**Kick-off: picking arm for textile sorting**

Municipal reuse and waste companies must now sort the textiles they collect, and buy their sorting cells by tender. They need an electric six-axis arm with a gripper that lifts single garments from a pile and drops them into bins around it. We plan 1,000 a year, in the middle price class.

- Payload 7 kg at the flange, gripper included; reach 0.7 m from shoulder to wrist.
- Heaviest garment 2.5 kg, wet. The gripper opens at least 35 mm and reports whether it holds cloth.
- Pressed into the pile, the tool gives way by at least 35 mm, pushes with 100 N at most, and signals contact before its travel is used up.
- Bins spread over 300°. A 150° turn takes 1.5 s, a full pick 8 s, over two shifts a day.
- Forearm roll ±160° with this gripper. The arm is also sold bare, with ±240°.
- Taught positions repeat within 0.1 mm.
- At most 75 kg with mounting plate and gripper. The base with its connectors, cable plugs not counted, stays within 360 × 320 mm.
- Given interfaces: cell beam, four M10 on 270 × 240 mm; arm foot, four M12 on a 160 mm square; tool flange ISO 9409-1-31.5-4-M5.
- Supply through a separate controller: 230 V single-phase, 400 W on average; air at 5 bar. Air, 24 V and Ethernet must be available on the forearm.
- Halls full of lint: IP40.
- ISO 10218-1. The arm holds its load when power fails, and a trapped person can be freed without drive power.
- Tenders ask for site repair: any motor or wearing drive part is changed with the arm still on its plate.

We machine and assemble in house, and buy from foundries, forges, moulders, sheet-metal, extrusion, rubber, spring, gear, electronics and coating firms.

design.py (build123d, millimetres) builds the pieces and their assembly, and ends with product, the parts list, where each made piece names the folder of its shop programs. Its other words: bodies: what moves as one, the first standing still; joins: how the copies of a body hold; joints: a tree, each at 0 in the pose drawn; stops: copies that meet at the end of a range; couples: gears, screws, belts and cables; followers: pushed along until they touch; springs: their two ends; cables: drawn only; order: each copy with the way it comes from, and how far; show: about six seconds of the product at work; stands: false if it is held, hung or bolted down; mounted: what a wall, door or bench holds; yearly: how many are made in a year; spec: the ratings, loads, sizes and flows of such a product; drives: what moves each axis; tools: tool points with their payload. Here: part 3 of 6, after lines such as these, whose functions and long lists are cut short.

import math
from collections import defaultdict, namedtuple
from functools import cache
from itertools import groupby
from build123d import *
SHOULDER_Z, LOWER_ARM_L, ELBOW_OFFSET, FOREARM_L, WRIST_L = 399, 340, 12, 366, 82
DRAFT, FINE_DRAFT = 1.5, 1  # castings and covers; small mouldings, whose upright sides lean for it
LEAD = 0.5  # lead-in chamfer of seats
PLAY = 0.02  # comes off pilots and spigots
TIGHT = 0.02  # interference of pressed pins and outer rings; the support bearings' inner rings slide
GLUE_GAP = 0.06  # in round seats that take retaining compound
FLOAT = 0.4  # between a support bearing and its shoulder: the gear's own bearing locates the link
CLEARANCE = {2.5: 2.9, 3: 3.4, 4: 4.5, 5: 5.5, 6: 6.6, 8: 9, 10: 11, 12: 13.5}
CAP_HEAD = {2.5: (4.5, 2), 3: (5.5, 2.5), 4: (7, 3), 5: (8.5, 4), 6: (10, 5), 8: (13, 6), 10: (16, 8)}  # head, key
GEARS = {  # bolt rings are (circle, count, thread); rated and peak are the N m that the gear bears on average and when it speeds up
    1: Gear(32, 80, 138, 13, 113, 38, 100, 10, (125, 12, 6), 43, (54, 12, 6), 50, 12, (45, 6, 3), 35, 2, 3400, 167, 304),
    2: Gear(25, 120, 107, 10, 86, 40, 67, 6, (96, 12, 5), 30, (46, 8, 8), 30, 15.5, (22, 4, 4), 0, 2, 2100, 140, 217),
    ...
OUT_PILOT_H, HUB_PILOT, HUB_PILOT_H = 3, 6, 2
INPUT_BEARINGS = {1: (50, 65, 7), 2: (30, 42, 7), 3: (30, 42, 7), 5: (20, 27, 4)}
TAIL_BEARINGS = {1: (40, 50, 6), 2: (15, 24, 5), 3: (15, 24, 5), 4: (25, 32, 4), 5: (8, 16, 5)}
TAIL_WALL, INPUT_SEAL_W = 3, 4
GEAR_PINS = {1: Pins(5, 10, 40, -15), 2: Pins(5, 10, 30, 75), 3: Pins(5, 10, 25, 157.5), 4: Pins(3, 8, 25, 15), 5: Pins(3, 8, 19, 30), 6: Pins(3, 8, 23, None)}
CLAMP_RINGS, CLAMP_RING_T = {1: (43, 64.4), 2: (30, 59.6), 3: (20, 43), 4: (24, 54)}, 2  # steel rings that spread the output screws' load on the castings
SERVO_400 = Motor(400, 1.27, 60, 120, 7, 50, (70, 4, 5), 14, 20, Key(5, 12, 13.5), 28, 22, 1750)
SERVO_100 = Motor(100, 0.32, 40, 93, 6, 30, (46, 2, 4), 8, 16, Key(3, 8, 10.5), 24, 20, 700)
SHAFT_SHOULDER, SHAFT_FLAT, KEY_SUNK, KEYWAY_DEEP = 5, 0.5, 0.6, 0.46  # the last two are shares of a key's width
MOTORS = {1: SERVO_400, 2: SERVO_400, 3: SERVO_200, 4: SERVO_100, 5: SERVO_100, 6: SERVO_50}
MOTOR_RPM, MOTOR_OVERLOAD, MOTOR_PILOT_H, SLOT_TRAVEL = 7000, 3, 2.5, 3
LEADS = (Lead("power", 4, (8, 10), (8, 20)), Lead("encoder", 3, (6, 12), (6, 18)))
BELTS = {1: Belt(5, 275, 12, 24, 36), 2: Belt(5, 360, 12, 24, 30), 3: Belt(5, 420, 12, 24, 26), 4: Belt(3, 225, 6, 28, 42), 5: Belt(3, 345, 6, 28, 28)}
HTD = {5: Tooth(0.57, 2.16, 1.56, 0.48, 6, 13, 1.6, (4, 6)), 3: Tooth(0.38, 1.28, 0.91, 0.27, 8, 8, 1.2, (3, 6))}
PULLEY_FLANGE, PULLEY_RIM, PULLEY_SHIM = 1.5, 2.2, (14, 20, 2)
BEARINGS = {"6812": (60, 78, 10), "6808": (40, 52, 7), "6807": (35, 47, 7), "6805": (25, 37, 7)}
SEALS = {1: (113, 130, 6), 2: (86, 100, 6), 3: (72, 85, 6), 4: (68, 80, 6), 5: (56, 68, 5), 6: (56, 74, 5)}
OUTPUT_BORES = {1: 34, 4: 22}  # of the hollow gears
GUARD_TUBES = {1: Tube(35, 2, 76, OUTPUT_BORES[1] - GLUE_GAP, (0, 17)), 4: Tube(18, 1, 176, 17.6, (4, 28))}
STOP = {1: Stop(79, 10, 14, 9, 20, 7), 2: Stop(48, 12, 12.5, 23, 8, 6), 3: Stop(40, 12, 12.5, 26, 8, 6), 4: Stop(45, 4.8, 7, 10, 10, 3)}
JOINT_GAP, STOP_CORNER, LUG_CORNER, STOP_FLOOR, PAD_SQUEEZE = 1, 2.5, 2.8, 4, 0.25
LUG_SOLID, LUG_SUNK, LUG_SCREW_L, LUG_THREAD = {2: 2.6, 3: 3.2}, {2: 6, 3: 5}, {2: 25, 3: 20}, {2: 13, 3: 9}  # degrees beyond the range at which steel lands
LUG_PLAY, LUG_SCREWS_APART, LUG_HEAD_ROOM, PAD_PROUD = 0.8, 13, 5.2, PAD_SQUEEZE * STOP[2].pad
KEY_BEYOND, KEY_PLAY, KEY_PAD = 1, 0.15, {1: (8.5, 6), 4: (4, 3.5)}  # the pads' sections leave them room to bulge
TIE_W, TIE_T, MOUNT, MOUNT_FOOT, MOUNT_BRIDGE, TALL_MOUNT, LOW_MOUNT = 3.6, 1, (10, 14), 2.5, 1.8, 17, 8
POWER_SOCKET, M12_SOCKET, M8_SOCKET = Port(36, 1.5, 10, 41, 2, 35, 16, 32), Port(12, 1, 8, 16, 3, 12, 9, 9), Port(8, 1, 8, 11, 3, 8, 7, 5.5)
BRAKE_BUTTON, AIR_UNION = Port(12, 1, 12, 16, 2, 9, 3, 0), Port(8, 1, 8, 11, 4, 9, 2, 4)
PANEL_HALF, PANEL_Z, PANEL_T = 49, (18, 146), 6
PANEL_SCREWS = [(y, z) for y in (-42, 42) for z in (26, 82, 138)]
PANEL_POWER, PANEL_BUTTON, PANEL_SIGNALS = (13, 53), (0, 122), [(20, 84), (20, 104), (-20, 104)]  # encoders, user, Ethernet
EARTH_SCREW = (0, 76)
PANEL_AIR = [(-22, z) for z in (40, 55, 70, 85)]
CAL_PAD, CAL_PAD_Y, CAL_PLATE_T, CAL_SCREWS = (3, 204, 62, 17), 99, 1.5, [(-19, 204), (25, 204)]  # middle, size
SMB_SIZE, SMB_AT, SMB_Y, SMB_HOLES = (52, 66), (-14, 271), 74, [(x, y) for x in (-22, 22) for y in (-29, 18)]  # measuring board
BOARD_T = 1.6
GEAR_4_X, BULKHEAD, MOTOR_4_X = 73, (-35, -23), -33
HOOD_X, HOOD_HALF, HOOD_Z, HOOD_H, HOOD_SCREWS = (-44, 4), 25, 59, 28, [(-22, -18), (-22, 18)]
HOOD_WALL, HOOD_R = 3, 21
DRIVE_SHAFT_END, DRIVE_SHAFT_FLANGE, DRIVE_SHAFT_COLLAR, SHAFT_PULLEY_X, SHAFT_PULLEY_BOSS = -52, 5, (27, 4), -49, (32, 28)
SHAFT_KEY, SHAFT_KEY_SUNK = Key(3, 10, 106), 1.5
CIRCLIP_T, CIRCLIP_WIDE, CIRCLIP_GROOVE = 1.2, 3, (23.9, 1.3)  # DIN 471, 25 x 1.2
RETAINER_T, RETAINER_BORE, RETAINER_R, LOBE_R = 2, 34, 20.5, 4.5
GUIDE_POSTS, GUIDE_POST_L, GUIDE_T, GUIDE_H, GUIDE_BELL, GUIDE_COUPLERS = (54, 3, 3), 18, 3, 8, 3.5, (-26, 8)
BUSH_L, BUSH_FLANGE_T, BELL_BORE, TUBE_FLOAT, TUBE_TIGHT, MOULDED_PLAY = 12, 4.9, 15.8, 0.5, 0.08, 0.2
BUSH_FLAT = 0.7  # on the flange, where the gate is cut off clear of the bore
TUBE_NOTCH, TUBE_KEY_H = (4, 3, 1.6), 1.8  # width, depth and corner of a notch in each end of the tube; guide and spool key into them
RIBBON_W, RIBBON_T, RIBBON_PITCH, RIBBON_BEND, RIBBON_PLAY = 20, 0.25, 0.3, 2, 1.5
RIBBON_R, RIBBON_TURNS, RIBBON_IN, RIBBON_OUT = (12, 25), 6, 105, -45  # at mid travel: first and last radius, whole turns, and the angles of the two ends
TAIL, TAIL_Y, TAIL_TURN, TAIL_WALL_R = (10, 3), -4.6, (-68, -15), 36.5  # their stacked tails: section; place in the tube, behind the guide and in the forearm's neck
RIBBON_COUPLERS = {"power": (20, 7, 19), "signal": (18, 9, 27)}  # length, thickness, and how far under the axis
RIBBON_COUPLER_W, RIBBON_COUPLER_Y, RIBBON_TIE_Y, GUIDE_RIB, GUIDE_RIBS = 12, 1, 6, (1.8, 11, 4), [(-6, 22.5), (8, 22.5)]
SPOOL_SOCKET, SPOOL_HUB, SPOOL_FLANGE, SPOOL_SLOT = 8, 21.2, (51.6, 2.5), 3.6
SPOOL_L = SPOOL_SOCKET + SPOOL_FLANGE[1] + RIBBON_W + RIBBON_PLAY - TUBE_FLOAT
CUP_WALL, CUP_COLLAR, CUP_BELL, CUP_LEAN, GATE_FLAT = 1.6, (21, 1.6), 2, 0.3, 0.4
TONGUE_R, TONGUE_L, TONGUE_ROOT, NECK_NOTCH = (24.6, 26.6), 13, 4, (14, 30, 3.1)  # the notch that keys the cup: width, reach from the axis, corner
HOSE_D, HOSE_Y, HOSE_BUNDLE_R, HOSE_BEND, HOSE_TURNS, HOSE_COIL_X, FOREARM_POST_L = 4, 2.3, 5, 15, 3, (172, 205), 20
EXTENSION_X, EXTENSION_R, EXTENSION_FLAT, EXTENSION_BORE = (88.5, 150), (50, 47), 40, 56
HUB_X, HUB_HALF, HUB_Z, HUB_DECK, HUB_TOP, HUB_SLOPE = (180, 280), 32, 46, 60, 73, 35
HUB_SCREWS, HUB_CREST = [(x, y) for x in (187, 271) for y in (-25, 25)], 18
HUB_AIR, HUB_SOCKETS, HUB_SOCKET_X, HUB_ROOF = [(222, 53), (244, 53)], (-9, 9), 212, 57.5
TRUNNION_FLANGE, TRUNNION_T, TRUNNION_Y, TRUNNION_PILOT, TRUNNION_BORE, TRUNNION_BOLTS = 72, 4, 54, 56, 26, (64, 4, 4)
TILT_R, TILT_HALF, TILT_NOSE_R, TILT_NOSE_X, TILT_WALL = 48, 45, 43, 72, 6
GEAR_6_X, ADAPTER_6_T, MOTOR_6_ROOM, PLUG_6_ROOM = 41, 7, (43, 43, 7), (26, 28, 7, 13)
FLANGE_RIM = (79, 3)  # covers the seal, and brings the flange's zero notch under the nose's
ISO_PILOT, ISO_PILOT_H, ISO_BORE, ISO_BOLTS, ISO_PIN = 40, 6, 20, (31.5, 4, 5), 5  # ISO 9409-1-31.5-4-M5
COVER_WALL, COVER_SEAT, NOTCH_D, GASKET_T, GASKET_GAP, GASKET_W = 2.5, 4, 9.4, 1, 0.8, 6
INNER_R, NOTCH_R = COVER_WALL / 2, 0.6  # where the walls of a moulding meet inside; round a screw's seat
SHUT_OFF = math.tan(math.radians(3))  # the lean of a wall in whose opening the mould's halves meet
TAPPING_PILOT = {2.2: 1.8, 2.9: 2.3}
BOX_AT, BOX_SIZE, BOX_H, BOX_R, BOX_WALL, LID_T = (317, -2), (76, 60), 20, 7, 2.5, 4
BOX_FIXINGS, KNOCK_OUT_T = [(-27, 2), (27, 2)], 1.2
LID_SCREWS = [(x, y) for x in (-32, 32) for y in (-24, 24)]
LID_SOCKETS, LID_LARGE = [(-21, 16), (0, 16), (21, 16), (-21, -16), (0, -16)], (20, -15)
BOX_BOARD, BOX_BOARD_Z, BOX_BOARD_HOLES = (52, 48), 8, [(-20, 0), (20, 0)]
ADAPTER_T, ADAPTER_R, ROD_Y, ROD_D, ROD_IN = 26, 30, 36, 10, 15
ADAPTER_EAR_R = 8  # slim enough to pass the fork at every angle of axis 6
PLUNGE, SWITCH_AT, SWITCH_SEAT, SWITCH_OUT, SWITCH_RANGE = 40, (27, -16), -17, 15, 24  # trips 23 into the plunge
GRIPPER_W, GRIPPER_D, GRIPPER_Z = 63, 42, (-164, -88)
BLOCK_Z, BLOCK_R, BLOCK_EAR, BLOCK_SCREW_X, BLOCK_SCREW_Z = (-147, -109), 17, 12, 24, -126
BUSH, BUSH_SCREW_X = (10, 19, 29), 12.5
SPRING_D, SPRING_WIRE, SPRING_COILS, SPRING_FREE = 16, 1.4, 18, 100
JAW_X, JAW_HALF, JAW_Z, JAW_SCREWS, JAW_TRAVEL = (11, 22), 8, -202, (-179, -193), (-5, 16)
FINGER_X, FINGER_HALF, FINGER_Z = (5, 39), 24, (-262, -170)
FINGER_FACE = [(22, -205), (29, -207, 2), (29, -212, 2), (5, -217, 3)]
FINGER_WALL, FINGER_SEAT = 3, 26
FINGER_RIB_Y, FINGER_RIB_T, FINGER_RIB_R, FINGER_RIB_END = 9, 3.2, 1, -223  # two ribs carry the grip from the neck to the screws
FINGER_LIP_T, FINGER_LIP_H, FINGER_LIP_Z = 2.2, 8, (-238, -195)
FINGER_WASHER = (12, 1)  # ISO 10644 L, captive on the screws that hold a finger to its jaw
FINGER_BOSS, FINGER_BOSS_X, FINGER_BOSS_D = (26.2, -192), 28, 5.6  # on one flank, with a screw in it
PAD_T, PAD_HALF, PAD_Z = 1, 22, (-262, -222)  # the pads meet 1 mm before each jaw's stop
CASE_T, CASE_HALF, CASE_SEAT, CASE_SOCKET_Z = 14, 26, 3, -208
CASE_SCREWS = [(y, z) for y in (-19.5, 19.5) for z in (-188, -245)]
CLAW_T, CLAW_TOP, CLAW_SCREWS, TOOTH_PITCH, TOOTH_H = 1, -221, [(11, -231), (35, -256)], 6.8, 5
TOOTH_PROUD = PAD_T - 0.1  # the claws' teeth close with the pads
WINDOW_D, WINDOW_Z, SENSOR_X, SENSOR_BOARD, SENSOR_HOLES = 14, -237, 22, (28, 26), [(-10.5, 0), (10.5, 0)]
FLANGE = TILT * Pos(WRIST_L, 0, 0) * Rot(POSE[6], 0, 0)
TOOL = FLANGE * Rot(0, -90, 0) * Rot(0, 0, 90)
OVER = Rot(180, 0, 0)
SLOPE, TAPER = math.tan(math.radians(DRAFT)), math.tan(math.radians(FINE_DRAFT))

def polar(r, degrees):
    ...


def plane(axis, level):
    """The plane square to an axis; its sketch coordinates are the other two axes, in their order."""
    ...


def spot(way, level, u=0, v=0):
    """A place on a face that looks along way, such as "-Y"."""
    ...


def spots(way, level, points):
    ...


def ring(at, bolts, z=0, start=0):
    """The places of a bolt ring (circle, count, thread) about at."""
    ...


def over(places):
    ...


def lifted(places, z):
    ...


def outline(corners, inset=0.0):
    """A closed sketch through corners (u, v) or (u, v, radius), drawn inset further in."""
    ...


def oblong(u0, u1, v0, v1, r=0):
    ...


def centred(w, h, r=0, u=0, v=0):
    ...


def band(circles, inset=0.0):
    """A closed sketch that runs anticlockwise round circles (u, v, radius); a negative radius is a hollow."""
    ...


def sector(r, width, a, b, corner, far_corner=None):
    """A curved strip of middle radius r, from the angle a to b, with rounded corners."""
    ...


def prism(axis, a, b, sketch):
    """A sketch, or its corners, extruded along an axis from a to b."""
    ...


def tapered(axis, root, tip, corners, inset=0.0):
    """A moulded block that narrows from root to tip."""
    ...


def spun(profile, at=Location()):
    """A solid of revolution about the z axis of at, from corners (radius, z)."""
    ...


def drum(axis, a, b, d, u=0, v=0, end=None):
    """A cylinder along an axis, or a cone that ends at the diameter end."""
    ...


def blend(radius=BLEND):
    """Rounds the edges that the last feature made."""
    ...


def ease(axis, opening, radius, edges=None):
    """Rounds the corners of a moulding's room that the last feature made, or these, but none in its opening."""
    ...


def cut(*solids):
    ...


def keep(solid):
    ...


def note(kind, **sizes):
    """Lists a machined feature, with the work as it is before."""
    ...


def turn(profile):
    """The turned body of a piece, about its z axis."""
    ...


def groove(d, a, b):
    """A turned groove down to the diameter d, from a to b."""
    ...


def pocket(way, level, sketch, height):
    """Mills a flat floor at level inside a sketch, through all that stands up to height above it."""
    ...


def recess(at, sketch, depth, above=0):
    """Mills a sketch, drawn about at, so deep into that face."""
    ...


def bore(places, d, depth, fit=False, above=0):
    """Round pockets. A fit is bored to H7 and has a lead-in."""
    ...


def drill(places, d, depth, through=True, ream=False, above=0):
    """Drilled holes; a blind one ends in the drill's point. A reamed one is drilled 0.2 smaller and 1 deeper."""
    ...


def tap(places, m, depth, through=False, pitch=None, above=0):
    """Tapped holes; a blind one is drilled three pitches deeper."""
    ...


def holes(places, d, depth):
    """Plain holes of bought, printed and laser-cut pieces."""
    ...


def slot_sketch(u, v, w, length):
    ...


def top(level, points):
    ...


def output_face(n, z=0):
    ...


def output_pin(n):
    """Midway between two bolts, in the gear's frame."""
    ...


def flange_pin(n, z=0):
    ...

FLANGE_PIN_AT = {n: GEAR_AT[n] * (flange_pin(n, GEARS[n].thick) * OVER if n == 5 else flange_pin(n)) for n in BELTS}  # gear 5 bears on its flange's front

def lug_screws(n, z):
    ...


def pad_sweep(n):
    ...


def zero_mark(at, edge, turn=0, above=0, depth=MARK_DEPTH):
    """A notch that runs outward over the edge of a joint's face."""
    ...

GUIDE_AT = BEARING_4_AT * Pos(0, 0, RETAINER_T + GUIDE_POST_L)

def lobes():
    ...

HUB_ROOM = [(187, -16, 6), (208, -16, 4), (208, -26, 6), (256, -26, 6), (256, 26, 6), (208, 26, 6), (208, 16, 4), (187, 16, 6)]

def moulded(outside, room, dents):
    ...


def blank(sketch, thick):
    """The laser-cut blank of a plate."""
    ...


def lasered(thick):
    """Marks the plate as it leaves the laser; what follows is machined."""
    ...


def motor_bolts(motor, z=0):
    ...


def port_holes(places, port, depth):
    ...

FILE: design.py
def make_connector_plate():
    """Lies as on the base's rear face, z outward, x across."""
    with BuildPart() as part:
        blank(oblong(-PANEL_HALF, PANEL_HALF, *PANEL_Z, 6), PANEL_T)
        holes(panel_places([PANEL_POWER]), POWER_SOCKET.m + 0.3, PANEL_T)
        lasered(PANEL_T)
        drill(top(PANEL_T, PANEL_SCREWS), CLEARANCE[4], PANEL_T)
        tap(panel_places([EARTH_SCREW]), 4, PANEL_T, through=True)
        port_holes(panel_places([*PANEL_SIGNALS, PANEL_BUTTON]), M12_SOCKET, PANEL_T)
        port_holes(panel_places(PANEL_AIR), AIR_UNION, PANEL_T)
    return part.part


def panel_places(points):
    return top(PANEL_T, [(-y, z) for y, z in points])


def make_calibration_plate():
    x, z, w, h = CAL_PAD
    with BuildPart() as part:
        blank(centred(w - 2, h - 1, 6, x, z), CAL_PLATE_T)
        holes(top(CAL_PLATE_T, CAL_SCREWS), CLEARANCE[3], CAL_PLATE_T)
        lasered(CAL_PLATE_T)
    return part.part


# ================================================================ stops
def stop_block(n, low, high, half, corner):
    s = STOP[n]
    plan = sector(s.radius, s.width, -half, half, corner)
    add(prism("Z", low, high, plan))
    note("profile", at=spot("+Z", low), wire=plane("Z", low) * plan, height=high - low)


def lug_top(n):
    return JOINT_GAP + STOP[n].depth - 0.5


def lug_ends(n):
    """The two shoulders of a lug; y points away from its middle."""
    s = STOP[n]
    return [Rot(0, 0, side * s.half) * Pos(s.radius, 0, JOINT_GAP + s.land) * Rot(0, 0, 90 - side * 90) for side in (1, -1)]


def stop_lug(n):
    """z = 0 is the face of the link that it is sunk into."""
    s, high = STOP[n], lug_top(n)
    with BuildPart() as part:
        stop_block(n, -LUG_SUNK[n], high, s.half, LUG_CORNER)
        for end in lug_ends(n):
            recess(end, oblong(-20, 20, PAD_PROUD - s.pad, 24), 0, above=high)
        bore(lug_screws(n, high - LUG_HEAD_ROOM), CAP_HEAD[5][0] + 0.5, 0, above=LUG_HEAD_ROOM)
        drill(lug_screws(n, high - LUG_HEAD_ROOM), CLEARANCE[5], high - LUG_HEAD_ROOM + LUG_SUNK[n])
    return part.part


def make_stop_lug_2():
    return stop_lug(2)


def make_stop_lug_3():
    return stop_lug(3)


def stop_key(n):
    """z = 0 is the fixed link's face. Its short top and bottom press on the pads; its long middle passes over them and lands on the grooves' ends."""
    s = STOP[n]
    shoulder = s.depth - KEY_PLAY - s.land
    with BuildPart() as part:
        stop_block(n, KEY_PLAY - s.depth, JOINT_GAP + s.depth - KEY_PLAY, s.half + (1 - PAD_SQUEEZE) * pad_sweep(n), STOP_CORNER - KEY_PLAY)
        for at in (spot("+Z", JOINT_GAP + s.land), spot("-Z", -s.land)):
            for side in (1, -1):
                recess(at * Rot(0, 0, side * s.half), oblong(s.radius - 25, s.radius + 20, *sorted((0, side * 35))), 0, above=shoulder)
    return part.part


def make_swing_stop_key():
    return stop_key(1)


def make_stop_key():
    return stop_key(4)


# ================================================================ pulleys and turned pieces
def tip_radius(pitch, teeth):
    return round(teeth * pitch / math.tau - HTD[pitch].under_pitch, 2)


def pulley_height(pitch):
    return PULLEY_FLANGE + HTD[pitch].face


def tooth_line(pitch, teeth, grow=0.0):
    """A pulley's outline, anticlockwise, as arcs (start, middle, end) and lines (start, end): root, flank, tip, land, tip, flank. A groove lies on x."""
    t, r = HTD[pitch], tip_radius(pitch, teeth)
    root, along, across = Vector(r - t.depth + t.root, 0), Vector(*polar(1, t.flank)), Vector(*polar(1, t.flank + 90))
    foot = root + across * (t.root + t.tip)
    tip = foot + along * (math.sqrt((r - t.tip) ** 2 - foot.dot(across) ** 2) - foot.dot(along))
    out, hollow_r, round_r = tip.normalized(), t.root - grow, t.tip + grow
    rise = [root + across * hollow_r, tip - across * round_r, tip + (out - across).normalized() * round_r, tip + out * round_r]
    before = [Vector(p.X, -p.Y) for p in rise]
    fall = [p.rotate(Axis.Z, 360 / teeth) for p in before[::-1]]
    tooth = [(before[0], root - (hollow_r, 0), rise[0]), rise[:2], rise[1:], (rise[3], Vector(*polar(r + grow, 180 / teeth)), fall[0]), fall[:3], fall[2:]]
    return [[p.rotate(Axis.Z, 360 * k / teeth) for p in edge] for k in range(teeth) for edge in tooth]


def pulley(pitch, teeth, hole, boss=()):
    """A toothed pulley with one flange, at z = 0; the two pulleys of a belt have theirs on opposite sides. boss: the corners of one on its open side."""
    r, h = tip_radius(pitch, teeth), pulley_height(pitch)
    end = boss[-1][1] if boss else h
    turn([(hole / 2 + LEAD, 0), (r + PULLEY_RIM, 0), (r + PULLEY_RIM, h), *boss, (hole / 2 + LEAD, end), (hole / 2, end - LEAD), (hole / 2, LEAD)])
    note("teeth", at=spot("+Z", PULLEY_FLANGE), pitch=pitch, teeth=teeth)
    toothed = Wire([Edge.make_three_point_arc(*e) if len(e) == 3 else Edge.make_line(*e) for e in tooth_line(pitch, teeth)])
    cut(drum("Z", PULLEY_FLANGE, h, 4 * r) - prism("Z", PULLEY_FLANGE, h, toothed))


def set_screw_at(pitch, radius):
    return spot("+X", radius, 0, PULLEY_FLANGE + HTD[pitch].face / 2)


def keyway(width, to, length):
    note("keyway", w=width, to=to)
    cut(prism("Z", 0, length, oblong(0, to, -width / 2, width / 2)))


def motor_pulley(pitch, teeth, hole, key):
    """It stops on its shaft's shoulder, and is driven by the key, on which the set screw bears."""
    r = tip_radius(pitch, teeth)
    with BuildPart() as part:
        pulley(pitch, teeth, hole)
        tap([set_screw_at(pitch, r)], HTD[pitch].set_screw[0], r - hole / 2 + 1, through=True)
        keyway(key.width, round(hole / 2 + KEYWAY_DEEP * key.width, 1), pulley_height(pitch))
    return part.part


def hub_screw_seat(n):
    """How deep the heads of a gear pulley's screws lie under its flanged face."""
    return 0 if GEARS[n].hollow else GEARS[n].hub_bolts[2] + 0.5


def gear_pulley(n):
    b, g = BELTS[n], GEARS[n]
    m, places = g.hub_bolts[2], over(ring(Location(), g.hub_bolts))
    with BuildPart() as part:
        pulley(b.pitch, b.large, g.hollow + 4 if g.hollow else HUB_PILOT)
        if hub_screw_seat(n):
            bore(lifted(places, -hub_screw_seat(n)), CAP_HEAD[m][0] + 0.5, 0, above=hub_screw_seat(n))
        drill(places, CLEARANCE[m], pulley_height(b.pitch))
    return part.part


def make_arm_motor_pulley():
    return motor_pulley(BELTS[1].pitch, BELTS[1].small, SERVO_400.shaft, SERVO_400.key)


def make_wrist_motor_pulley():
    return motor_pulley(BELTS[4].pitch, BELTS[4].small, SERVO_100.shaft, SERVO_100.key)


def make_gear_pulley_1():
    return gear_pulley(1)


def make_gear_pulley_2():
    return gear_pulley(2)


def make_gear_pulley_3():
    return gear_pulley(3)


def make_gear_pulley_5():
    return gear_pulley(5)


DRIVE_SHAFT_D, DRIVE_SHAFT_X = BEARINGS["6805"][0], GEAR_4_X - GEARS[4].hub_l
DRIVE_SHAFT_AT = spot("-X", DRIVE_SHAFT_X, 0, ELBOW_OFFSET)
SHAFT_KEY_AT = spot("-Y", SHAFT_KEY_SUNK - DRIVE_SHAFT_D / 2, 0, SHAFT_KEY.middle) * Rot(0, 0, 90)


def make_shaft_pulley():
    """Keyed, and bonded against fretting. Its boss reaches through the retainer to the 6805's inner ring."""
    b, (boss, nose), length = BELTS[4], SHAFT_PULLEY_BOSS, MOTOR_4_X - SHAFT_PULLEY_X
    with BuildPart() as part:
        pulley(b.pitch, b.large, DRIVE_SHAFT_D, [(boss / 2, pulley_height(b.pitch)), (boss / 2, length - (boss - nose) / 2), (nose / 2, length)])
        keyway(SHAFT_KEY.width, DRIVE_SHAFT_D / 2 - SHAFT_KEY_SUNK + SHAFT_KEY.width + 0.2, length)
    return part.part


def make_drive_shaft():
    """The hollow input shaft of axis 4; z runs from the gear's hub to the rear."""
    g, r, (collar, wide), length = GEARS[4], (DRIVE_SHAFT_D - PLAY) / 2, DRIVE_SHAFT_COLLAR, DRIVE_SHAFT_X - DRIVE_SHAFT_END
    hole, shoulder, clip = g.hollow / 2 + 1, DRIVE_SHAFT_X - MOTOR_4_X - BEARINGS["6805"][2], DRIVE_SHAFT_X - SHAFT_PULLEY_X
    with BuildPart() as part:
        turn([(hole + 1, 0), (g.hub / 2, 0), (g.hub / 2, DRIVE_SHAFT_FLANGE), (r, DRIVE_SHAFT_FLANGE), (r, shoulder - 2 * wide), (collar / 2, shoulder - wide), (collar / 2, shoulder), (r, shoulder),
              (r, length - 0.3), (r - 0.3, length), (hole, length), (hole, HUB_PILOT_H + 0.5), (hole + 1, HUB_PILOT_H + 0.5)])
        groove(CIRCLIP_GROOVE[0], clip, clip + CIRCLIP_GROOVE[1])
        drill(over(ring(Location(), g.hub_bolts)), CLEARANCE[3], DRIVE_SHAFT_FLANGE)
        recess(SHAFT_KEY_AT, key_sketch(SHAFT_KEY), 0, above=SHAFT_KEY_SUNK)
    return part.part


def guard_tube(n):
    """Keeps the harness off the fast shaft round it; its edges are broken for the cables."""
    d, wall, length, seat, (first, second) = GUARD_TUBES[n]
    r, hole, seat, edge = d / 2, d / 2 - wall, seat / 2, 0.25 * wall
    ramp = 2 * (r - seat) if first else 0  # a tube with one seat stops on its shoulder
    start = [(seat - edge, 0), (seat, edge), (seat, first), (r, first + ramp)] if first else [(r - edge, 0), (r, edge)]
    with BuildPart() as part:
        turn([(hole + edge, 0), *start, (r, length - second - ramp), (seat, length - second), (seat, length - edge), (seat - edge, length), (hole + edge, length), (hole, length - edge), (hole, edge)])
        if n == 4:
            wide, deep, corner = TUBE_NOTCH
            for end in (0, length):
                recess(spot("-X", -r, 0, end), centred(wide, 2 * deep, corner), 2 * wall)
    return part.part


def make_guard_tube_1():
    return guard_tube(1)


def make_guard_tube_4():
    return guard_tube(4)


def make_trunnion():
    """Carries the tilt body's cable side; z runs from the flange's seat inward."""
    d, _, w = BEARINGS["6807"]
    end, shoulder, hole = TRUNNION_Y - TILT_HALF + w, TRUNNION_Y - TILT_HALF - FLOAT, TRUNNION_BORE / 2
    pilot, seat = (TRUNNION_PILOT - PLAY) / 2, (d - PLAY) / 2
    with BuildPart() as part:
        turn([(hole + 2, -TRUNNION_T), (TRUNNION_FLANGE / 2, -TRUNNION_T), (TRUNNION_FLANGE / 2, 0), (pilot, 0), (pilot, shoulder - 2), (pilot - LEAD, shoulder - 1.5), (d / 2 + 1.5, shoulder - 1.5),
              (d / 2 + 1.5, shoulder), (seat, shoulder), (seat, end - LEAD), (seat - LEAD, end), (hole + 1, end), (hole, end - 1), (hole, 2 - TRUNNION_T)])
        drill(over(ring(Location(), TRUNNION_BOLTS, -TRUNNION_T, 45)), CLEARANCE[4], TRUNNION_T)
    return part.part


def make_motor_6_adapter():
    """Centres motor 6 on gear 6; z = 0 is the motor's face."""
    g, motor, t = GEARS[6], MOTORS[6], ADAPTER_6_T
    r, step = (SEALS[6][1] - 2 * PLAY) / 2, t - g.pilot_l - 0.2
    with BuildPart() as part:
        turn([(motor.pilot / 2 + LEAD, 0), (r - LEAD, 0), (r, LEAD), (r, t), (g.pilot / 2 + LEAD, t), (g.pilot / 2, t - LEAD), (g.pilot / 2, step), (motor.pilot / 2, step), (motor.pilot / 2, LEAD)])
        drill(ring(Rot(0, 0, 45), g.bolts, t), CLEARANCE[4], t)
        tap(motor_bolts(motor, t), 4, t, through=True)
    return part.part


FLANGE_BACK = GEAR_6_X + GEARS[6].length - WRIST_L
FLANGE_AT = spot("+X", 0)


def make_tool_flange():
    """ISO 9409-1-31.5-4-M5; z = 0 is the tool's face."""
    g, r, back, pilot = GEARS[6], SEALS[6][0] / 2, FLANGE_BACK, (ISO_PILOT - PLAY) / 2
    rim, under = FLANGE_RIM[0] / 2, -ISO_PILOT_H - FLANGE_RIM[1]
    with BuildPart() as part:
        turn([(ISO_BORE / 2 + LEAD, back), (r - 0.4, back), (r, back + 1), (r, under), (rim - LEAD, under), (rim, under + LEAD), (rim, -ISO_PILOT_H - LEAD), (rim - LEAD, -ISO_PILOT_H), (pilot, -ISO_PILOT_H),
              (pilot, -LEAD), (pilot - LEAD, 0), (ISO_BORE / 2 + LEAD, 0), (ISO_BORE / 2, -LEAD), (ISO_BORE / 2, back + LEAD)])
        tap(ring(Location(), ISO_BOLTS, 0, 45), 5, 8)
        drill(top(0, [(ISO_BOLTS[0] / 2, 0)]), ISO_PIN, 6, through=False, ream=True)
        bore(ring(Location(), g.out_bolts, -ISO_PILOT_H - 3.2), 6.5, 0, above=3.2)  # DIN 974
        drill(ring(Location(), g.out_bolts, -ISO_PILOT_H), CLEARANCE[3], -back - ISO_PILOT_H)
        drill([output_pin(6) * Pos(0, 0, back - g.length) * OVER], GEAR_PINS[6].d - TIGHT, -back - ISO_PILOT_H, ream=True)
        zero_mark(spot("+Z", -ISO_PILOT_H), rim, 90, depth=FLANGE_RIM[1] + 0.3)
    return part.part


# ================================================================ guides of the harness
def bell(start, end, radius):
    """The room in a bell mouth that opens toward end."""
    r = BELL_BORE / 2
    return spun([(0, start), (r, start), (r + (end - start) * TAPER, end, radius), (r + radius + 0.1, end), (r + radius + 0.1, end + 1), (0, end + 1)])


def coupler_circles(level):
    """The two couplers of a motor, side by side on a face, as (across, up, radius)."""
    (big, _), (small, _) = (lead.coupler for lead in LEADS)
    return [(small / 2, level + big / 2, big / 2), (-big / 2, level + small / 2, small / 2)]


GUIDE_COUPLERS_AT = Pos(*GUIDE_COUPLERS) * Rot(0, 0, 180)
GUIDE_EAR = sum(lead.coupler[0] for lead in LEADS) / 2  # half the width of the strip that motor 4's couplers are tied to
RIBBON_COUPLER_SPAN = [under + side * thick / 2 for side, (_, thick, under) in zip((-1, 1), RIBBON_COUPLERS.values())]

RIBBON_COUPLER_AT = {kind: GUIDE_AT * Pos(RIBBON_COUPLER_Y, under, GUIDE_T + GUIDE_RIB[2] + RIBBON_COUPLER_W / 2) for kind, (_, _, under) in RIBBON_COUPLERS.items()}


def tube_socket(depth):
    """The room for an end of guard tube 4, with a key on its floor; z = 0 is its mouth."""
    tube, half = GUARD_TUBES[4], (TUBE_NOTCH[0] - MOULDED_PLAY) / 2
    r = (tube.seat - TUBE_TIGHT) / 2
    key = tapered("Z", depth, depth - TUBE_KEY_H, oblong(-r - 1, tube.wall - tube.d / 2, -half, half))
    return spun([(0, 0), (r + LEAD, 0), (r, LEAD), (r, depth), (0, depth)]) - key


@cache
def harness_guide_forms():
    """Holds the rear end of guard tube 4, and leads the harness round into it; the flat cables' couplers lie on its two ribs. z = 0 lies on its posts."""
    (x, y), (low, right, left), (thick, long, high) = GUIDE_COUPLERS, lobes(), GUIDE_RIB
    plan = [(RIBBON_TIE_Y + TIE_W, *low[1:]), low, (x - GUIDE_EAR + 4, y + 6, 4), (x - GUIDE_EAR + 4, y - 6, 4), right, left]
    collar = BELL_BORE + 2 * GUIDE_BELL + 1
    with BuildPart() as outside:
        add(prism("Z", 0, GUIDE_T, band(plan)))
        add(drum("Z", GUIDE_T - 1, GUIDE_H, collar + 0.4, end=collar))
        blend(1.5)
        add([tapered("Z", GUIDE_T, GUIDE_T + high, centred(thick, long, 0, *rib)) for rib in GUIDE_RIBS])
    screws = [drum("Z", 0, GUIDE_T, CLEARANCE[3] - 0.2, u, v) for u, v, _ in lobes()]
    slots = [prism("Z", 0, GUIDE_H, slot) for slot in (centred(2, TIE_W + 1.4, 0.5, x + GUIDE_EAR + 1, y), centred(TIE_W + 1.4, 2, 0.5, RIBBON_TIE_Y, RIBBON_COUPLER_SPAN[0] - TIE_T / 2))]
    return outside.part, tube_socket(GUIDE_T), [bell(GUIDE_T, GUIDE_H, GUIDE_BELL - 0.1), *slots, *screws]


def make_harness_guide():
    return moulded(*harness_guide_forms())


TUBE_4_X = MOTOR_4_X - RETAINER_T - GUIDE_POST_L - GUIDE_T
BUSH_X = GEAR_4_X + GEARS[4].length + OUT_PILOT_H
SPOOL_X = TUBE_4_X + GUARD_TUBES[4].length - SPOOL_SOCKET
RIBBON_X = SPOOL_X + SPOOL_SOCKET + SPOOL_FLANGE[1] + (RIBBON_W + RIBBON_PLAY) / 2
CUP_AT = output_face(4, 8 + CLAMP_RING_T) * Rot(0, 0, RIBBON_OUT)
CUP_H = RIBBON_X + (RIBBON_W + RIBBON_PLAY) / 2 + CUP_WALL - CUP_AT.position.X


@cache
def harness_bush_forms():
    """Lies in gear 4's output, and bears the guard tube's front seat; z = 0 lies on the output's pilot."""
    body, flange, seat = ((d + side * MOULDED_PLAY) / 2 for d, side in ((OUTPUT_BORES[4], -0.5), (GEARS[4].out_pilot, -1), (GUARD_TUBES[4].seat, 1)))
    waist, lean = (BUSH_FLANGE_T - BUSH_L) / 2, 0.12
    outside = spun([(0, -BUSH_L), (body - lean - LEAD, -BUSH_L), (body - lean, LEAD - BUSH_L), (body, 0), (flange - BUSH_FLANGE_T * SHUT_OFF, 0), (flange, BUSH_FLANGE_T), (0, BUSH_FLANGE_T)])
    outside &= tapered("Z", BUSH_FLANGE_T, -BUSH_L, oblong(-2 * flange, flange - BUSH_FLAT, -2 * flange, 2 * flange))
    room = drum("Z", waist, BUSH_FLANGE_T, 2 * seat, end=2 * (seat + lean))
    return outside, room, [spun([(0, -BUSH_L), (seat + lean + LEAD, -BUSH_L), (seat + lean, LEAD - BUSH_L), (seat, waist), (0, waist)])]


def make_harness_bush():
    return moulded(*harness_bush_forms())


def gate_flat(r, a, b, lean):
    """What a round moulding loses for the flat where its gate is cut off."""
    return prism("Y", -r, r, [(-r - 1, a), (GATE_FLAT - r, a), (GATE_FLAT + lean - r, b), (-r - 1, b)])


def make_harness_spool():
    """Stands still on the guard tube's front end. The flat cables come out through its slot, which is too narrow for an air tube; z = 0 is the socket's mouth."""
    hub, rim, back, front, lean = SPOOL_HUB / 2, SPOOL_FLANGE[0] / 2, SPOOL_SOCKET, SPOOL_SOCKET + SPOOL_FLANGE[1], SPOOL_FLANGE[1] * TAPER
    with BuildPart() as part:
        add(spun([(0, 0), (hub - back * TAPER, 0), (hub, back, 0.6), (rim, back), (rim - lean, front), (hub, front, 0.6), (hub - CUP_LEAN, SPOOL_L), (0, SPOOL_L)]))
        cut(tube_socket(back), bell(back, SPOOL_L, LEAD), gate_flat(rim, back, front, lean))
        near, far = TAIL_Y + SPOOL_SLOT / 2, TAIL_Y - SPOOL_SLOT / 2
        cut(tapered("Z", SPOOL_L, front, [(far, 0), (near, 0), (near, hub - 1, 1.5), (near + 3, hub + 2), (far, hub + 2)]))
    return part.part


@cache
def harness_cup_forms():
    """Turns with the forearm round the wound cables, keeps the spool on its tube, and leads the air tubes out through a bell mouth.
    The cables' tails leave through its floor and are tied to its tongue, whose root keys it to the forearm; z = 0 lies on clamp ring 4."""
    r, floor, mouth, (wide, thick) = (EXTENSION_BORE - MOULDED_PLAY) / 2, CUP_H - CUP_WALL, CUP_H + CUP_COLLAR[1], TAIL
    with BuildPart() as outside:
        add(drum("Z", 0, CUP_H, 2 * r, end=2 * (r - CUP_LEAN)))
        add(drum("Z", floor, mouth, CUP_COLLAR[0] + 0.2, end=CUP_COLLAR[0]))
        blend(0.5)
        cut(gate_flat(r, 0, CUP_H, CUP_LEAN))
        for length, width in ((TONGUE_ROOT, NECK_NOTCH[0] - 2 * MOULDED_PLAY), (TONGUE_L, wide)):
            add(tapered("Z", CUP_H, CUP_H + length, oblong(*TONGUE_R, -width / 2, width / 2)))
    room = spun([(0, 0), (r - CUP_WALL, 0), (r - CUP_WALL - CUP_LEAN, floor, CUP_WALL / 3), (BELL_BORE / 2 + LEAD, floor), (BELL_BORE / 2, floor + LEAD), (0, floor + LEAD)])
    outlet = tapered("Z", CUP_H, floor, oblong(TONGUE_R[0] - thick - 0.5, TONGUE_R[0], -wide / 2 - 0.5, wide / 2 + 0.5))
    return outside.part, room, [bell(floor + LEAD, mouth, CUP_BELL), outlet]


def make_harness_cup():
    return moulded(*harness_cup_forms())


# ================================================================ hub, hood and junction box
HUB_FACE = Pos(HUB_SOCKET_X, 0, (HUB_DECK + HUB_TOP) / 2) * Rot(0, 90 - HUB_SLOPE, 0)
HUB_SOCKET_PLACES = [HUB_FACE * Pos(0, y, 0) for y in HUB_SOCKETS]
HUB_AIR_PLACES = spots("-Y", -HUB_HALF, HUB_AIR) + spots("+Y", HUB_HALF, HUB_AIR)
FOREARM_POST_AT = spot("-Z", HUB_ROOF, HOSE_COIL_X[1])


def make_connector_hub():
    run = (HUB_TOP - HUB_DECK) / 2 * math.tan(math.radians(HUB_SLOPE))
    crest = oblong(HUB_X[0] + 3, HUB_SOCKET_X + run, -HUB_CREST, HUB_CREST, 4)
    with BuildPart() as part:
        add(prism("Z", HUB_Z, HUB_DECK, oblong(*HUB_X, -HUB_HALF, HUB_HALF, 8)))
        add(prism("Z", HUB_DECK, HUB_TOP, crest))
        note("profile", at=spot("+Z", HUB_DECK), wire=plane("Z", HUB_DECK) * outline(crest), height=HUB_TOP - HUB_DECK)
        note("profile", at=spot("+Z", HUB_Z), wire=plane("Z", HUB_Z) * outline(oblong(*HUB_X, -HUB_HALF, HUB_HALF, 8)), height=HUB_DECK - HUB_Z)
        note("slope", at=HUB_FACE, wire=HUB_FACE * outline(oblong(-30, run / math.sin(math.radians(HUB_SLOPE)), -HUB_HALF, HUB_HALF)))
        cut(prism("Y", -HUB_CREST - 1, HUB_CREST + 1, [(HUB_SOCKET_X + run, HUB_DECK), (HUB_SOCKET_X + run + 1, HUB_TOP), (HUB_SOCKET_X - run, HUB_TOP)]))
        pocket("-Z", HUB_ROOF, HUB_ROOM, HUB_ROOF - HUB_Z)
        pocket("-Z", HUB_TOP - 6, oblong(187, 200, -16, 16, 6), HUB_TOP - 6 - HUB_ROOF)
        for x, y in HUB_SCREWS:  # the screws lie in open corners
            pocket("+Z", HUB_DECK - 3, centred(30, 30, 5.1, x + math.copysign(9.5, x - sum(HUB_X) / 2), y + math.copysign(9.5, y)), 3)
        pocket("+Z", HUB_DECK - 3, oblong(HUB_X[1] - 1, HUB_X[1] + 24, -HUB_HALF, HUB_HALF), 3)  # the step across its front
        drill(top(HUB_DECK - 3, HUB_SCREWS), CLEARANCE[4], HUB_DECK - 3 - HUB_Z)
        tap([FOREARM_POST_AT], 3, 6.5)
        port_holes(HUB_AIR_PLACES, AIR_UNION, 6)
        tap(HUB_SOCKET_PLACES, M12_SOCKET.m, 20, pitch=M12_SOCKET.pitch)
    return part.part


def well(at, m, seat, d, height):
    """A moulded screw hole through a seat so thick, and the well over it."""
    r = CLEARANCE[m] / 2
    return spun([(0, 0), (r, 0), (r + 0.1, seat), (d / 2, seat), (d / 2 + height * TAPER, seat + height), (0, seat + height)], at)


def pilots(places, screw, depth):
    """Core pins for the holes of thread-forming screws."""
    r = TAPPING_PILOT[screw] / 2 + 0.05
    return [spun([(0, -depth), (r - depth / 100, -depth), (r, 0), (0, 0)], p) for p in places]


@cache
def hood_forms():
    low, high, lean = HOOD_Z, HOOD_Z + HOOD_H, HOOD_H * TAPER
    (rear, front), ends = HOOD_X, (HOOD_H + 1) * SHUT_OFF
    arch = lambda by: [(by - HOOD_HALF, low), (HOOD_HALF - by, low), (HOOD_HALF - by - lean, high - by, HOOD_R - by), (by + lean - HOOD_HALF, high - by, HOOD_R - by)]
    with BuildPart() as outside:
        add(prism("X", *HOOD_X, arch(0)))
        keep(prism("Y", -2 * HOOD_HALF, 2 * HOOD_HALF, [(rear, low), (front, low), (front - ends, high + 1), (rear + ends, high + 1)]))
    with BuildPart() as room:
        add(prism("X", *HOOD_X, arch(HOOD_WALL)))
        keep(outside.part)
        cut(*[drum("Z", low, high, 12, *p, 13) for p in HOOD_SCREWS])
    return outside.part, room.part, [well(p, 4, COVER_SEAT, 7.8, HOOD_H) for p in top(low, HOOD_SCREWS)]


def make_hood():
    return moulded(*hood_forms())


@cache
def junction_box_forms():
    x, y = (size / 2 - BOX_WALL for size in BOX_SIZE)
    boss_x, boss_y = (v - 2.8 for v in LID_SCREWS[-1])
    corner = [(x, boss_y, 2), (boss_x, boss_y, 2.8), (boss_x, y, 2)]
    plan = [(sx * u, sy * v, r) for sx, sy in ((1, 1), (-1, 1), (-1, -1), (1, -1)) for u, v, r in corner[::sx * sy]]
    with BuildPart() as room:
        add(tapered("Z", BOX_H, BOX_WALL, plan))
        ease("Z", BOX_H, INNER_R, room.faces().sort_by(Axis.Z)[0].edges())
        cut(*[drum("Z", 0, BOX_BOARD_Z, 5.8, *p, 5.4) for p in BOX_BOARD_HOLES])
        ease("Z", BOX_BOARD_Z, INNER_R)
        add(pilots(top(BOX_BOARD_Z, BOX_BOARD_HOLES), 2.2, 6))
        add([drum("Z", 0, BOX_WALL, CLEARANCE[3], *p) for p in BOX_FIXINGS])
        add(pilots(top(BOX_H, LID_SCREWS), 2.9, BOX_H - BOX_WALL))
    return tapered("Z", BOX_H, 0, centred(*BOX_SIZE, BOX_R)), room.part, []


def service_slot():
    """A knock-out for a service socket; its floor keeps the box shut."""
    return prism("X", BOX_SIZE[0] / 2 - BOX_WALL + KNOCK_OUT_T, BOX_SIZE[0] + 20, centred(14, 4, 1.5, -2, 15))


def make_junction_box():
    outside, room, _ = junction_box_forms()
    return moulded(outside, room, [service_slot()])


def make_junction_lid():
    with BuildPart() as part:
        blank(centred(*BOX_SIZE, BOX_R), LID_T)
        lasered(LID_T)
        drill(top(LID_T, LID_SCREWS), CLEARANCE[3], LID_T)
        drill(top(LID_T, LID_SOCKETS), M8_SOCKET.m + 0.2, LID_T)
        drill(top(LID_T, [LID_LARGE]), M12_SOCKET.m + 0.2, LID_T)
    return part.part


def board(size, fixings, d):
    with BuildPart() as part:
        with BuildSketch():
            Rectangle(*size)
            with Locations(*fixings):
                Circle(d / 2, mode=Mode.SUBTRACT)
        extrude(amount=BOARD_T)
    return part.part


def make_measuring_board():
    return board(SMB_SIZE, SMB_HOLES, 3.2)


def make_junction_board():
    return board(BOX_BOARD, BOX_BOARD_HOLES, 2.7)


def make_sensor_board():
    return board(SENSOR_BOARD, SENSOR_HOLES, 2.7)


# ================================================================ gripper
RODS = [(0, -ROD_Y), (0, ROD_Y)]
ADAPTER_TOP, ROD_SCREW_Z = ISO_PILOT_H - 2, -2
ADAPTER_PLAN = [(0, ROD_Y, ADAPTER_EAR_R), (-8, 0, ADAPTER_R - 8), (0, -ROD_Y, ADAPTER_EAR_R), (*SWITCH_AT, 7), (8, 0, ADAPTER_R - 8)]
ISO_ON_TOOL = TOOL.inverse() * FLANGE * FLANGE_AT


def make_tool_adapter():
    with BuildPart() as part:
        add(prism("Z", -ADAPTER_T, ADAPTER_TOP, band(ADAPTER_PLAN)))
        note("profile", at=spot("+Z", -ADAPTER_T), wire=plane("Z", -ADAPTER_T) * band(ADAPTER_PLAN), height=ADAPTER_T + ADAPTER_TOP)
        bore(spot("+Z", ADAPTER_TOP), ISO_PILOT, ADAPTER_TOP, fit=True)
        drill(over([ISO_ON_TOOL * Pos(ISO_BOLTS[0] / 2, 0)]), ISO_PIN - TIGHT, 5, through=False, ream=True)
        bore(top(ROD_SCREW_Z, RODS), 9.5, 0, above=ADAPTER_TOP - ROD_SCREW_Z)
        drill(top(ADAPTER_TOP, RODS), CLEARANCE[5], ADAPTER_T + ADAPTER_TOP)
        bore(top(SWITCH_SEAT, [(SWITCH_AT[0] + 2, SWITCH_AT[1] - 1.5)]), 20, 0, above=ADAPTER_TOP - SWITCH_SEAT)
        bore(spots("-Z", -ADAPTER_T, RODS), ROD_D, ROD_IN, fit=True)
        bore(ring(ISO_ON_TOOL, ISO_BOLTS, 13, 45), 9.5, 0, above=ADAPTER_T - 13)
        drill(ring(ISO_ON_TOOL, ISO_BOLTS, 13, 45), CLEARANCE[5], 13)
        tap([spot("-Z", -ADAPTER_T)], 5, 9)
        tap([spot("-Z", -ADAPTER_T, *SWITCH_AT)], 5, ADAPTER_T + SWITCH_SEAT, through=True, pitch=0.5)
    return part.part


ROD_L = -BLOCK_Z[0] - ADAPTER_T + ROD_IN


def make_guide_rod():
    r = ROD_D / 2  # h6, as sold
    with BuildPart() as part:
        turn([(0, 0), (r - LEAD, 0), (r, LEAD), (r, ROD_L - LEAD), (r - LEAD, ROD_L), (0, ROD_L)])
        tap([spot("+Z", ROD_L), spot("-Z", 0)], 5, 12)
    return part.part


SPRING_L = -BLOCK_Z[1] - ADAPTER_T


def make_plunge_spring():
    with BuildPart() as part:
        with BuildSketch():
            Circle(SPRING_D / 2)
            Circle(SPRING_D / 2 - SPRING_WIRE, mode=Mode.SUBTRACT)
        extrude(amount=SPRING_L)
    return part.part


BLOCK_SCREWS = [(x, BLOCK_SCREW_Z) for x in (-BLOCK_SCREW_X, BLOCK_SCREW_X)]
BUSH_SCREWS = [(x, ROD_Y) for x in (-BUSH_SCREW_X, BUSH_SCREW_X)]
BLOCK_SEAT = 6


def make_bush_block():
    y, w, (low, high) = GRIPPER_D / 2, GRIPPER_W / 2 - 0.5, BLOCK_Z
    half = [(w, y), (w, y + BLOCK_EAR - 2, 2), (BLOCK_R + 0.5, y + BLOCK_EAR + 3, 6.5), (BLOCK_R - 1, ROD_Y + BLOCK_R, 13)]
    plan = outline(half + [(-c[0], *c[1:]) for c in half[::-1]])
    with BuildPart() as part:
        add(prism("Z", low, high, plan))
        note("profile", at=spot("+Z", low), wire=plane("Z", low) * plan, height=high - low)
        bore(spot("+Z", high, 0, ROD_Y), BUSH[1], BUSH[2], fit=True)
        drill([spot("+Z", high - BUSH[2], 0, ROD_Y)], ROD_D + 2, high - low - BUSH[2])
        tap(top(high, BUSH_SCREWS), 4, 10)
        bore(spots("+Y", y + BLOCK_SEAT, BLOCK_SCREWS), 11, 0, above=30)
        drill(spots("+Y", y + BLOCK_SEAT, BLOCK_SCREWS), CLEARANCE[5], BLOCK_SEAT)
    return part.part


SENSOR_AT = spot("-X", SENSOR_X + BOARD_T, 0, WINDOW_Z)
SENSOR_POSTS = [(y, WINDOW_Z) for y, _ in SENSOR_HOLES]


def flank(side):
    """Lays what stands on a finger's side to that side's draft."""
    edge = Pos(FINGER_X[1], side * FINGER_HALF)
    return edge * Rot(0, 0, side * FINE_DRAFT) * edge.inverse()


def claw_screws(side):
    return [flank(side) * p for p in spots("+Y" if side > 0 else "-Y", side * FINGER_HALF, CLAW_SCREWS)]


@cache
def finger_forms():
    """A shell that is open toward the sensor case."""
    (inner, outer), (low, high), wall = FINGER_X, FINGER_Z, FINGER_WALL
    plan, pad, floor = oblong(-FINGER_HALF, FINGER_HALF, low, high, 0.8), JAW_X[1], inner + wall
    side = [(pad, high + 10), *FINGER_FACE, (inner, low - 10), (outer + 10, low - 10), (outer + 10, high + 10)]
    with BuildPart() as outside:
        add(tapered("X", outer, inner - 1, plan))
        keep(prism("Y", -50, 50, side))
        add([tapered("X", pad + 1, pad - 5, oblong(*sorted((s * JAW_HALF, s * (JAW_HALF + wall))), JAW_Z + 1, high - 2)) for s in (1, -1)])  # locate on the jaw
        add(drum("X", FINGER_BOSS_X, outer, FINGER_BOSS_D, *FINGER_BOSS, FINGER_BOSS_D + 0.4))
    rib = lambda s, tip, y, a, b: tapered("X", floor - 1, tip, oblong(*sorted((s * y, s * (FINGER_HALF + 5))), a, b, 2.5))
    with BuildPart() as room:
        add(tapered("X", outer, inner - 1, [corner[:2] for corner in plan], wall))
        keep(prism("Y", -50, 50, outline([(*c[:2], wall + 2) if c == FINGER_FACE[-1] else c for c in side], wall)))
        cut(prism("X", pad, FINGER_SEAT, oblong(-50, 50, FINGER_FACE[0][1], high)))
        across = room.edges().filter_by_position(Axis.Y, -1, 1)
        ease("X", outer, 2, across.filter_by_position(Axis.X, FINGER_SEAT - 0.1, FINGER_SEAT + 0.1) + across.filter_by_position(Axis.Z, low, low + 2 * wall))
        ease("X", outer, wall / 2, [e for e in room.edges() if abs(e.center().Y) > FINGER_HALF / 2])
        cut(*[tapered("X", floor - 1, outer + 1, oblong(y - FINGER_RIB_T / 2, y + FINGER_RIB_T / 2, FINGER_RIB_END, high, 1.2)) for y in (-FINGER_RIB_Y, FINGER_RIB_Y)])
        ease("X", outer, FINGER_RIB_R)
        add(drum("X", FINGER_SEAT, outer, FINGER_WASHER[0] + 1, 0, JAW_SCREWS[0], FINGER_WASHER[0] + 1.5))  # room for the upper washer
        for y, z in CASE_SCREWS:
            cut(rib(math.copysign(1, y), outer + 1, abs(y) - 3.2, z - 3.2, z + 3.2))
            add(pilots([spot("+X", outer, y, z)], 2.9, outer - FINGER_SEAT))
        (near_x, near_z), (_, far_z) = CLAW_SCREWS
        cut(*[piece for s in (1, -1) for piece in (rib(s, near_x + 3, FINGER_HALF - 5.5, near_z - 3, near_z + 3), rib(s, outer + 1, FINGER_HALF - 5.5, low - 5, far_z + 3))])
        cut(*[drum("X", floor - 1, SENSOR_X, 5.4, *p, 4.8) for p in SENSOR_POSTS])
        add(pilots(spots("+X", SENSOR_X, SENSOR_POSTS), 2.2, 8))
    dents = [drum("X", inner, inner + 2, WINDOW_D + 0.3, 0, WINDOW_Z, WINDOW_D + 0.2) + drum("X", inner, floor, WINDOW_D - 2, 0, WINDOW_Z)]
    dents += [drum("X", inner, FINGER_SEAT, 3.2, y, z, 2.7) for y, z in CASE_SCREWS if z < JAW_Z]  # cores out the long ribs
    dents += pilots([spot("-X", FINGER_BOSS_X, *FINGER_BOSS)], 2.2, 8.5)
    return outside.part, room.part, dents + [drum("X", pad, FINGER_SEAT, CLEARANCE[4] + 0.2, 0, z, CLEARANCE[4]) for z in JAW_SCREWS]


def finger_lips():
    """The side walls reach on into the sensor case, and so deepen the neck."""
    rim, y = FINGER_X[1], FINGER_HALF - FINGER_WALL
    return [tapered("X", rim, rim + FINGER_LIP_H, oblong(*sorted((s * y, s * (y + FINGER_LIP_T))), *FINGER_LIP_Z)) for s in (1, -1)]


def make_finger():
    with BuildPart() as part:
        add(moulded(*finger_forms()))
        add(finger_lips())
        drill(claw_screws(1) + claw_screws(-1), TAPPING_PILOT[2.9], 7)
    return part.part


@cache
def sensor_case_forms():
    rim, (low, high) = FINGER_X[1], FINGER_Z
    back = rim + CASE_T
    with BuildPart() as outside:
        add(tapered("X", rim, back, oblong(-CASE_HALF, CASE_HALF, low - 1, high, 2)))
        chamfer(outside.faces().sort_by(Axis.X)[-1].edges(), 1)
    with BuildPart() as room:
        add(tapered("X", rim, back - COVER_WALL, oblong(-CASE_HALF, CASE_HALF, low - 1, high, 6), COVER_WALL))
        cut(*[drum("X", rim, back, 10.6, *p, 11.2) for p in CASE_SCREWS])
        ease("X", rim, INNER_R, room.edges(Select.NEW) + room.faces().sort_by(Axis.X)[-1].edges())
    socket = drum("X", back - COVER_WALL, back, M8_SOCKET.m + 0.2, 0, CASE_SOCKET_Z, M8_SOCKET.m + 0.3)
    return outside.part, room.part, [socket, *[well(p, 3, CASE_SEAT, 6.2, CASE_T) for p in spots("+X", rim, CASE_SCREWS)]]


def make_sensor_case():
    return moulded(*sensor_case_forms())


def make_finger_pad():
    """Gives the finger's face its grip on cloth; drawn as seen on that face."""
    with BuildPart() as part:
        blank(oblong(-PAD_HALF, PAD_HALF, *PAD_Z, 2), PAD_T)
        holes(top(PAD_T, [(0, WINDOW_Z)]), WINDOW_D + 1, PAD_T)
    return part.part


def make_claw():
    """The toothed side plate of a finger, drawn in the finger's side view."""
    (inner, outer), low = FINGER_X, FINGER_Z[0]
    down = [p for k in range(5) for p in ((outer - TOOTH_PITCH * k, low + 1), (outer - TOOTH_PITCH * (k + 0.75), low - TOOTH_H, 0.2))][:-1]
    inward = [p for k in range(3) for p in ((inner - TOOTH_PROUD, low - (2 if k else TOOTH_H - 1) + TOOTH_PITCH * k, 0.2), (inner + 4, low + 3 + TOOTH_PITCH * k))]
    with BuildPart() as part:
        blank(Wire.make_polygon([c[:2] for c in [(outer, CLAW_TOP), *down, *inward, (inner, low + 3 * TOOTH_PITCH - 1), (inner, CLAW_TOP)]]), CLAW_T)
        cut(prism("Z", 0, CLAW_T, [(18, low + 7.4), (30, low + 6), (30, low + 10), (18, low + 8.6)]))
        holes(top(CLAW_T, CLAW_SCREWS), CLEARANCE[3], CLAW_T)
        lasered(CLAW_T)
    return part.part


# ================================================================ bought pieces
def ring_of(bore_d, outside, a, b):
    return spun(oblong(bore_d / 2, outside / 2, a, b))


def gear_radii(g):
    """Radius of the mesh and of the crossed roller track, the track's height, and where the cup ends."""
    return round(0.36 * g.body, 1), round((0.44 if g.hollow else 0.42) * g.body, 1), (g.thick + g.length - g.nose) / 2, g.length - 2 * g.out_bolts[2] + (2 if g.out_bolts[2] > 6 else 0) - 2


def gear_spline(n):
    g = GEARS[n]
    mesh, hole = gear_radii(g)[0], INPUT_BEARINGS[n][1] / 2 if n in INPUT_BEARINGS else g.hub / 2 + 0.3
    with BuildPart() as part:
        add(spun([(hole, -g.pilot_l), (g.pilot / 2 - LEAD, -g.pilot_l), (g.pilot / 2 - PLAY / 2, LEAD - g.pilot_l), (g.pilot / 2 - PLAY / 2, 0), (g.flange / 2, 0),
                  (g.flange / 2, g.thick), (mesh, g.thick), (mesh, 1), (hole, 1)]))
        holes(ring(Location(), g.bolts, g.thick), CLEARANCE[g.bolts[2]], g.thick)
        if n in FLANGE_PIN_AT:
            holes([flange_pin(n, g.thick)], GEAR_PINS[n].d + PLAY, g.thick)
    return part.part


def unit_bearing(sizes, z):
    """A sealed ball bearing inside a gear, drawn as one ring"""
    d, big, w = sizes
    return spun(oblong(d / 2 + PLAY, big / 2, z, z + w, 0.3))


def input_bearing(n):
    return unit_bearing(INPUT_BEARINGS[n], -GEARS[n].pilot_l)


def tail_start(n):
    """Where the boss of the output ring, which holds the tail bearing and a hollow gear's seal, begins inside the cup."""
    return gear_radii(GEARS[n])[3] - TAIL_BEARINGS[n][2] - (INPUT_SEAL_W if GEARS[n].hollow else 0)


def tail_bearing(n):
    return unit_bearing(TAIL_BEARINGS[n], gear_radii(GEARS[n])[3] - TAIL_BEARINGS[n][2])


def input_seal(n):
    return seal_ring(*TAIL_BEARINGS[n][:2], INPUT_SEAL_W, Pos(0, 0, tail_start(n) + INPUT_SEAL_W) * OVER)

def gear_outer_ring(n):
    g = GEARS[n]
    _, track, z, _ = gear_radii(g)
    r, end = (g.body - PLAY) / 2, g.length - g.nose - 0.3
    return spun([(track, g.thick), (r, g.thick), (r, end - LEAD), (r - LEAD, end), (track, end), (track, z + 2), (track + 2, z), (track, z - 2)])


def gear_inner_ring(n):
    g = GEARS[n]
    mesh, track, z, cup = gear_radii(g)
    hole, track, pilot, neck = OUTPUT_BORES.get(n, 0) / 2, track - 0.05, (g.out_pilot - PLAY) / 2, g.length - g.nose
    with BuildPart() as part:
        add(spun([(mesh + 0.5, g.thick + 0.5), (track, g.thick + 0.5), (track, z - 2), (track + 2, z), (track, z + 2), (track, neck), (g.body / 2 - 1.5, neck), (g.body / 2 - 1.5, g.length), (pilot, g.length),
                  (pilot, g.length + OUT_PILOT_H - LEAD), (pilot - LEAD, g.length + OUT_PILOT_H), (hole, g.length + OUT_PILOT_H), (hole, cup), (mesh + 0.5, cup)]))
        holes(ring(Location(), g.out_bolts, g.length), g.out_bolts[2], g.length - cup - 1)
        holes([output_pin(n)], GEAR_PINS[n].d + PLAY, GEAR_PINS[n].length / 2 + 0.5)
        if n in TAIL_BEARINGS:
            add(ring_of(TAIL_BEARINGS[n][1], TAIL_BEARINGS[n][1] + 2 * TAIL_WALL, tail_start(n), cup))
    return part.part


def gear_flexspline(n):
    g = GEARS[n]
    mesh, _, _, cup = gear_radii(g)
    hole = TAIL_BEARINGS[n][1] / 2 + TAIL_WALL if n in TAIL_BEARINGS else 2
    return spun([(mesh - 1, 2), (mesh - 0.05, 2), (mesh - 0.05, cup), (hole, cup), (hole, cup - 1.5), (mesh - 1, cup - 1.5)])


def hub_pilot(g):
    return g.hollow + 4 if g.hollow else HUB_PILOT


def gear_generator(n):
    g, motor = GEARS[n], MOTORS[n]
    cam, hole = gear_radii(g)[0] - 1.05, g.hollow and g.hollow / 2 + 0.7
    with BuildPart() as part:
        add(spun([(hole, -g.hub_l), (g.hub / 2, -g.hub_l), (g.hub / 2, 2.5), (cam, 2.5), (cam, g.thick), (hole, g.thick)]))
        if n == 6:
            cut(motor_shaft(motor, -g.hub_l, g.thick, GLUE_GAP))  # the flat drives it
        else:
            add(ring_of(2 * hole, TAIL_BEARINGS[n][0], g.thick, gear_radii(g)[3] - 0.5))
            add(ring_of(2 * hole, hub_pilot(g) - PLAY, -g.hub_l - HUB_PILOT_H, -g.hub_l))
            holes(over(ring(Location(), g.hub_bolts, -g.hub_l)), g.hub_bolts[2], 9)
    return part.part


def motor_shaft(motor, a, b, gap=0.0):
    return drum("Z", a, b, motor.shaft - PLAY + gap) - prism("Z", a, b, oblong(motor.shaft / 2 - SHAFT_FLAT, 20, -20, 20))


def key_seat(motor):
    """The floor of a shaft's keyseat."""
    return spot("+X", motor.shaft / 2 - KEY_SUNK * motor.key.width, 0, motor.key.middle) * Rot(0, 0, 90)


def key_sketch(key):
    return slot_sketch(0, 0, key.width, key.length - key.width)


def parallel_key(key):
    return prism("Z", 0, key.width, key_sketch(key))


def make_circlip():
    """It is open toward x, between its two lugs; drawn of even width"""
    r = CIRCLIP_GROOVE[0] / 2
    with BuildPart() as part:
        add(ring_of(2 * r, 2 * (r + CIRCLIP_WIDE), 0, CIRCLIP_T))
        add(prism("Z", 0, CIRCLIP_T, oblong(r, r + 4.4, -6, 6, 1.5)))
        cut(prism("Z", 0, CIRCLIP_T, oblong(0, 2 * r, -2, 2)))
        holes(top(CIRCLIP_T, [(r + 2.2, -4), (r + 2.2, 4)]), 2, CIRCLIP_T)
    return part.part


def motor_section(motor):
    """The frame's square, with its corners cut back for the screws."""
    h, notch_in = motor.frame / 2, motor.bolts[0] / 2 * math.sqrt(0.5) - CAP_HEAD[motor.bolts[2]][0] / 2 - 0.5
    corner = [(h, notch_in), (notch_in, notch_in, 3), (notch_in, h)]
    return [(*tuple(Vector(c[0], c[1]).rotate(Axis.Z, 90 * k))[:2], *c[2:]) for k in range(4) for c in corner]


def stator_end(motor):
    return motor.brake_l + motor.encoder_l - motor.length


def motor_stator(motor):
    end = stator_end(motor)
    with BuildPart() as part:
        add(prism("Z", -motor.flange, 0, centred(motor.frame, motor.frame, motor.frame / 7)))
        add(prism("Z", end, -motor.flange, motor_section(motor)))
        add(drum("Z", 0, MOTOR_PILOT_H, motor.pilot - PLAY))
        cut(drum("Z", end + 3, -motor.flange - 3, motor.frame / 2 + 1), drum("Z", end, MOTOR_PILOT_H, motor.shaft + 0.06))
        holes(motor_bolts(motor), CLEARANCE[motor.bolts[2]], motor.flange)
        if motor.seal:
            holes([Pos(0, 0, MOTOR_PILOT_H)], *motor.seal[1:])
    return part.part
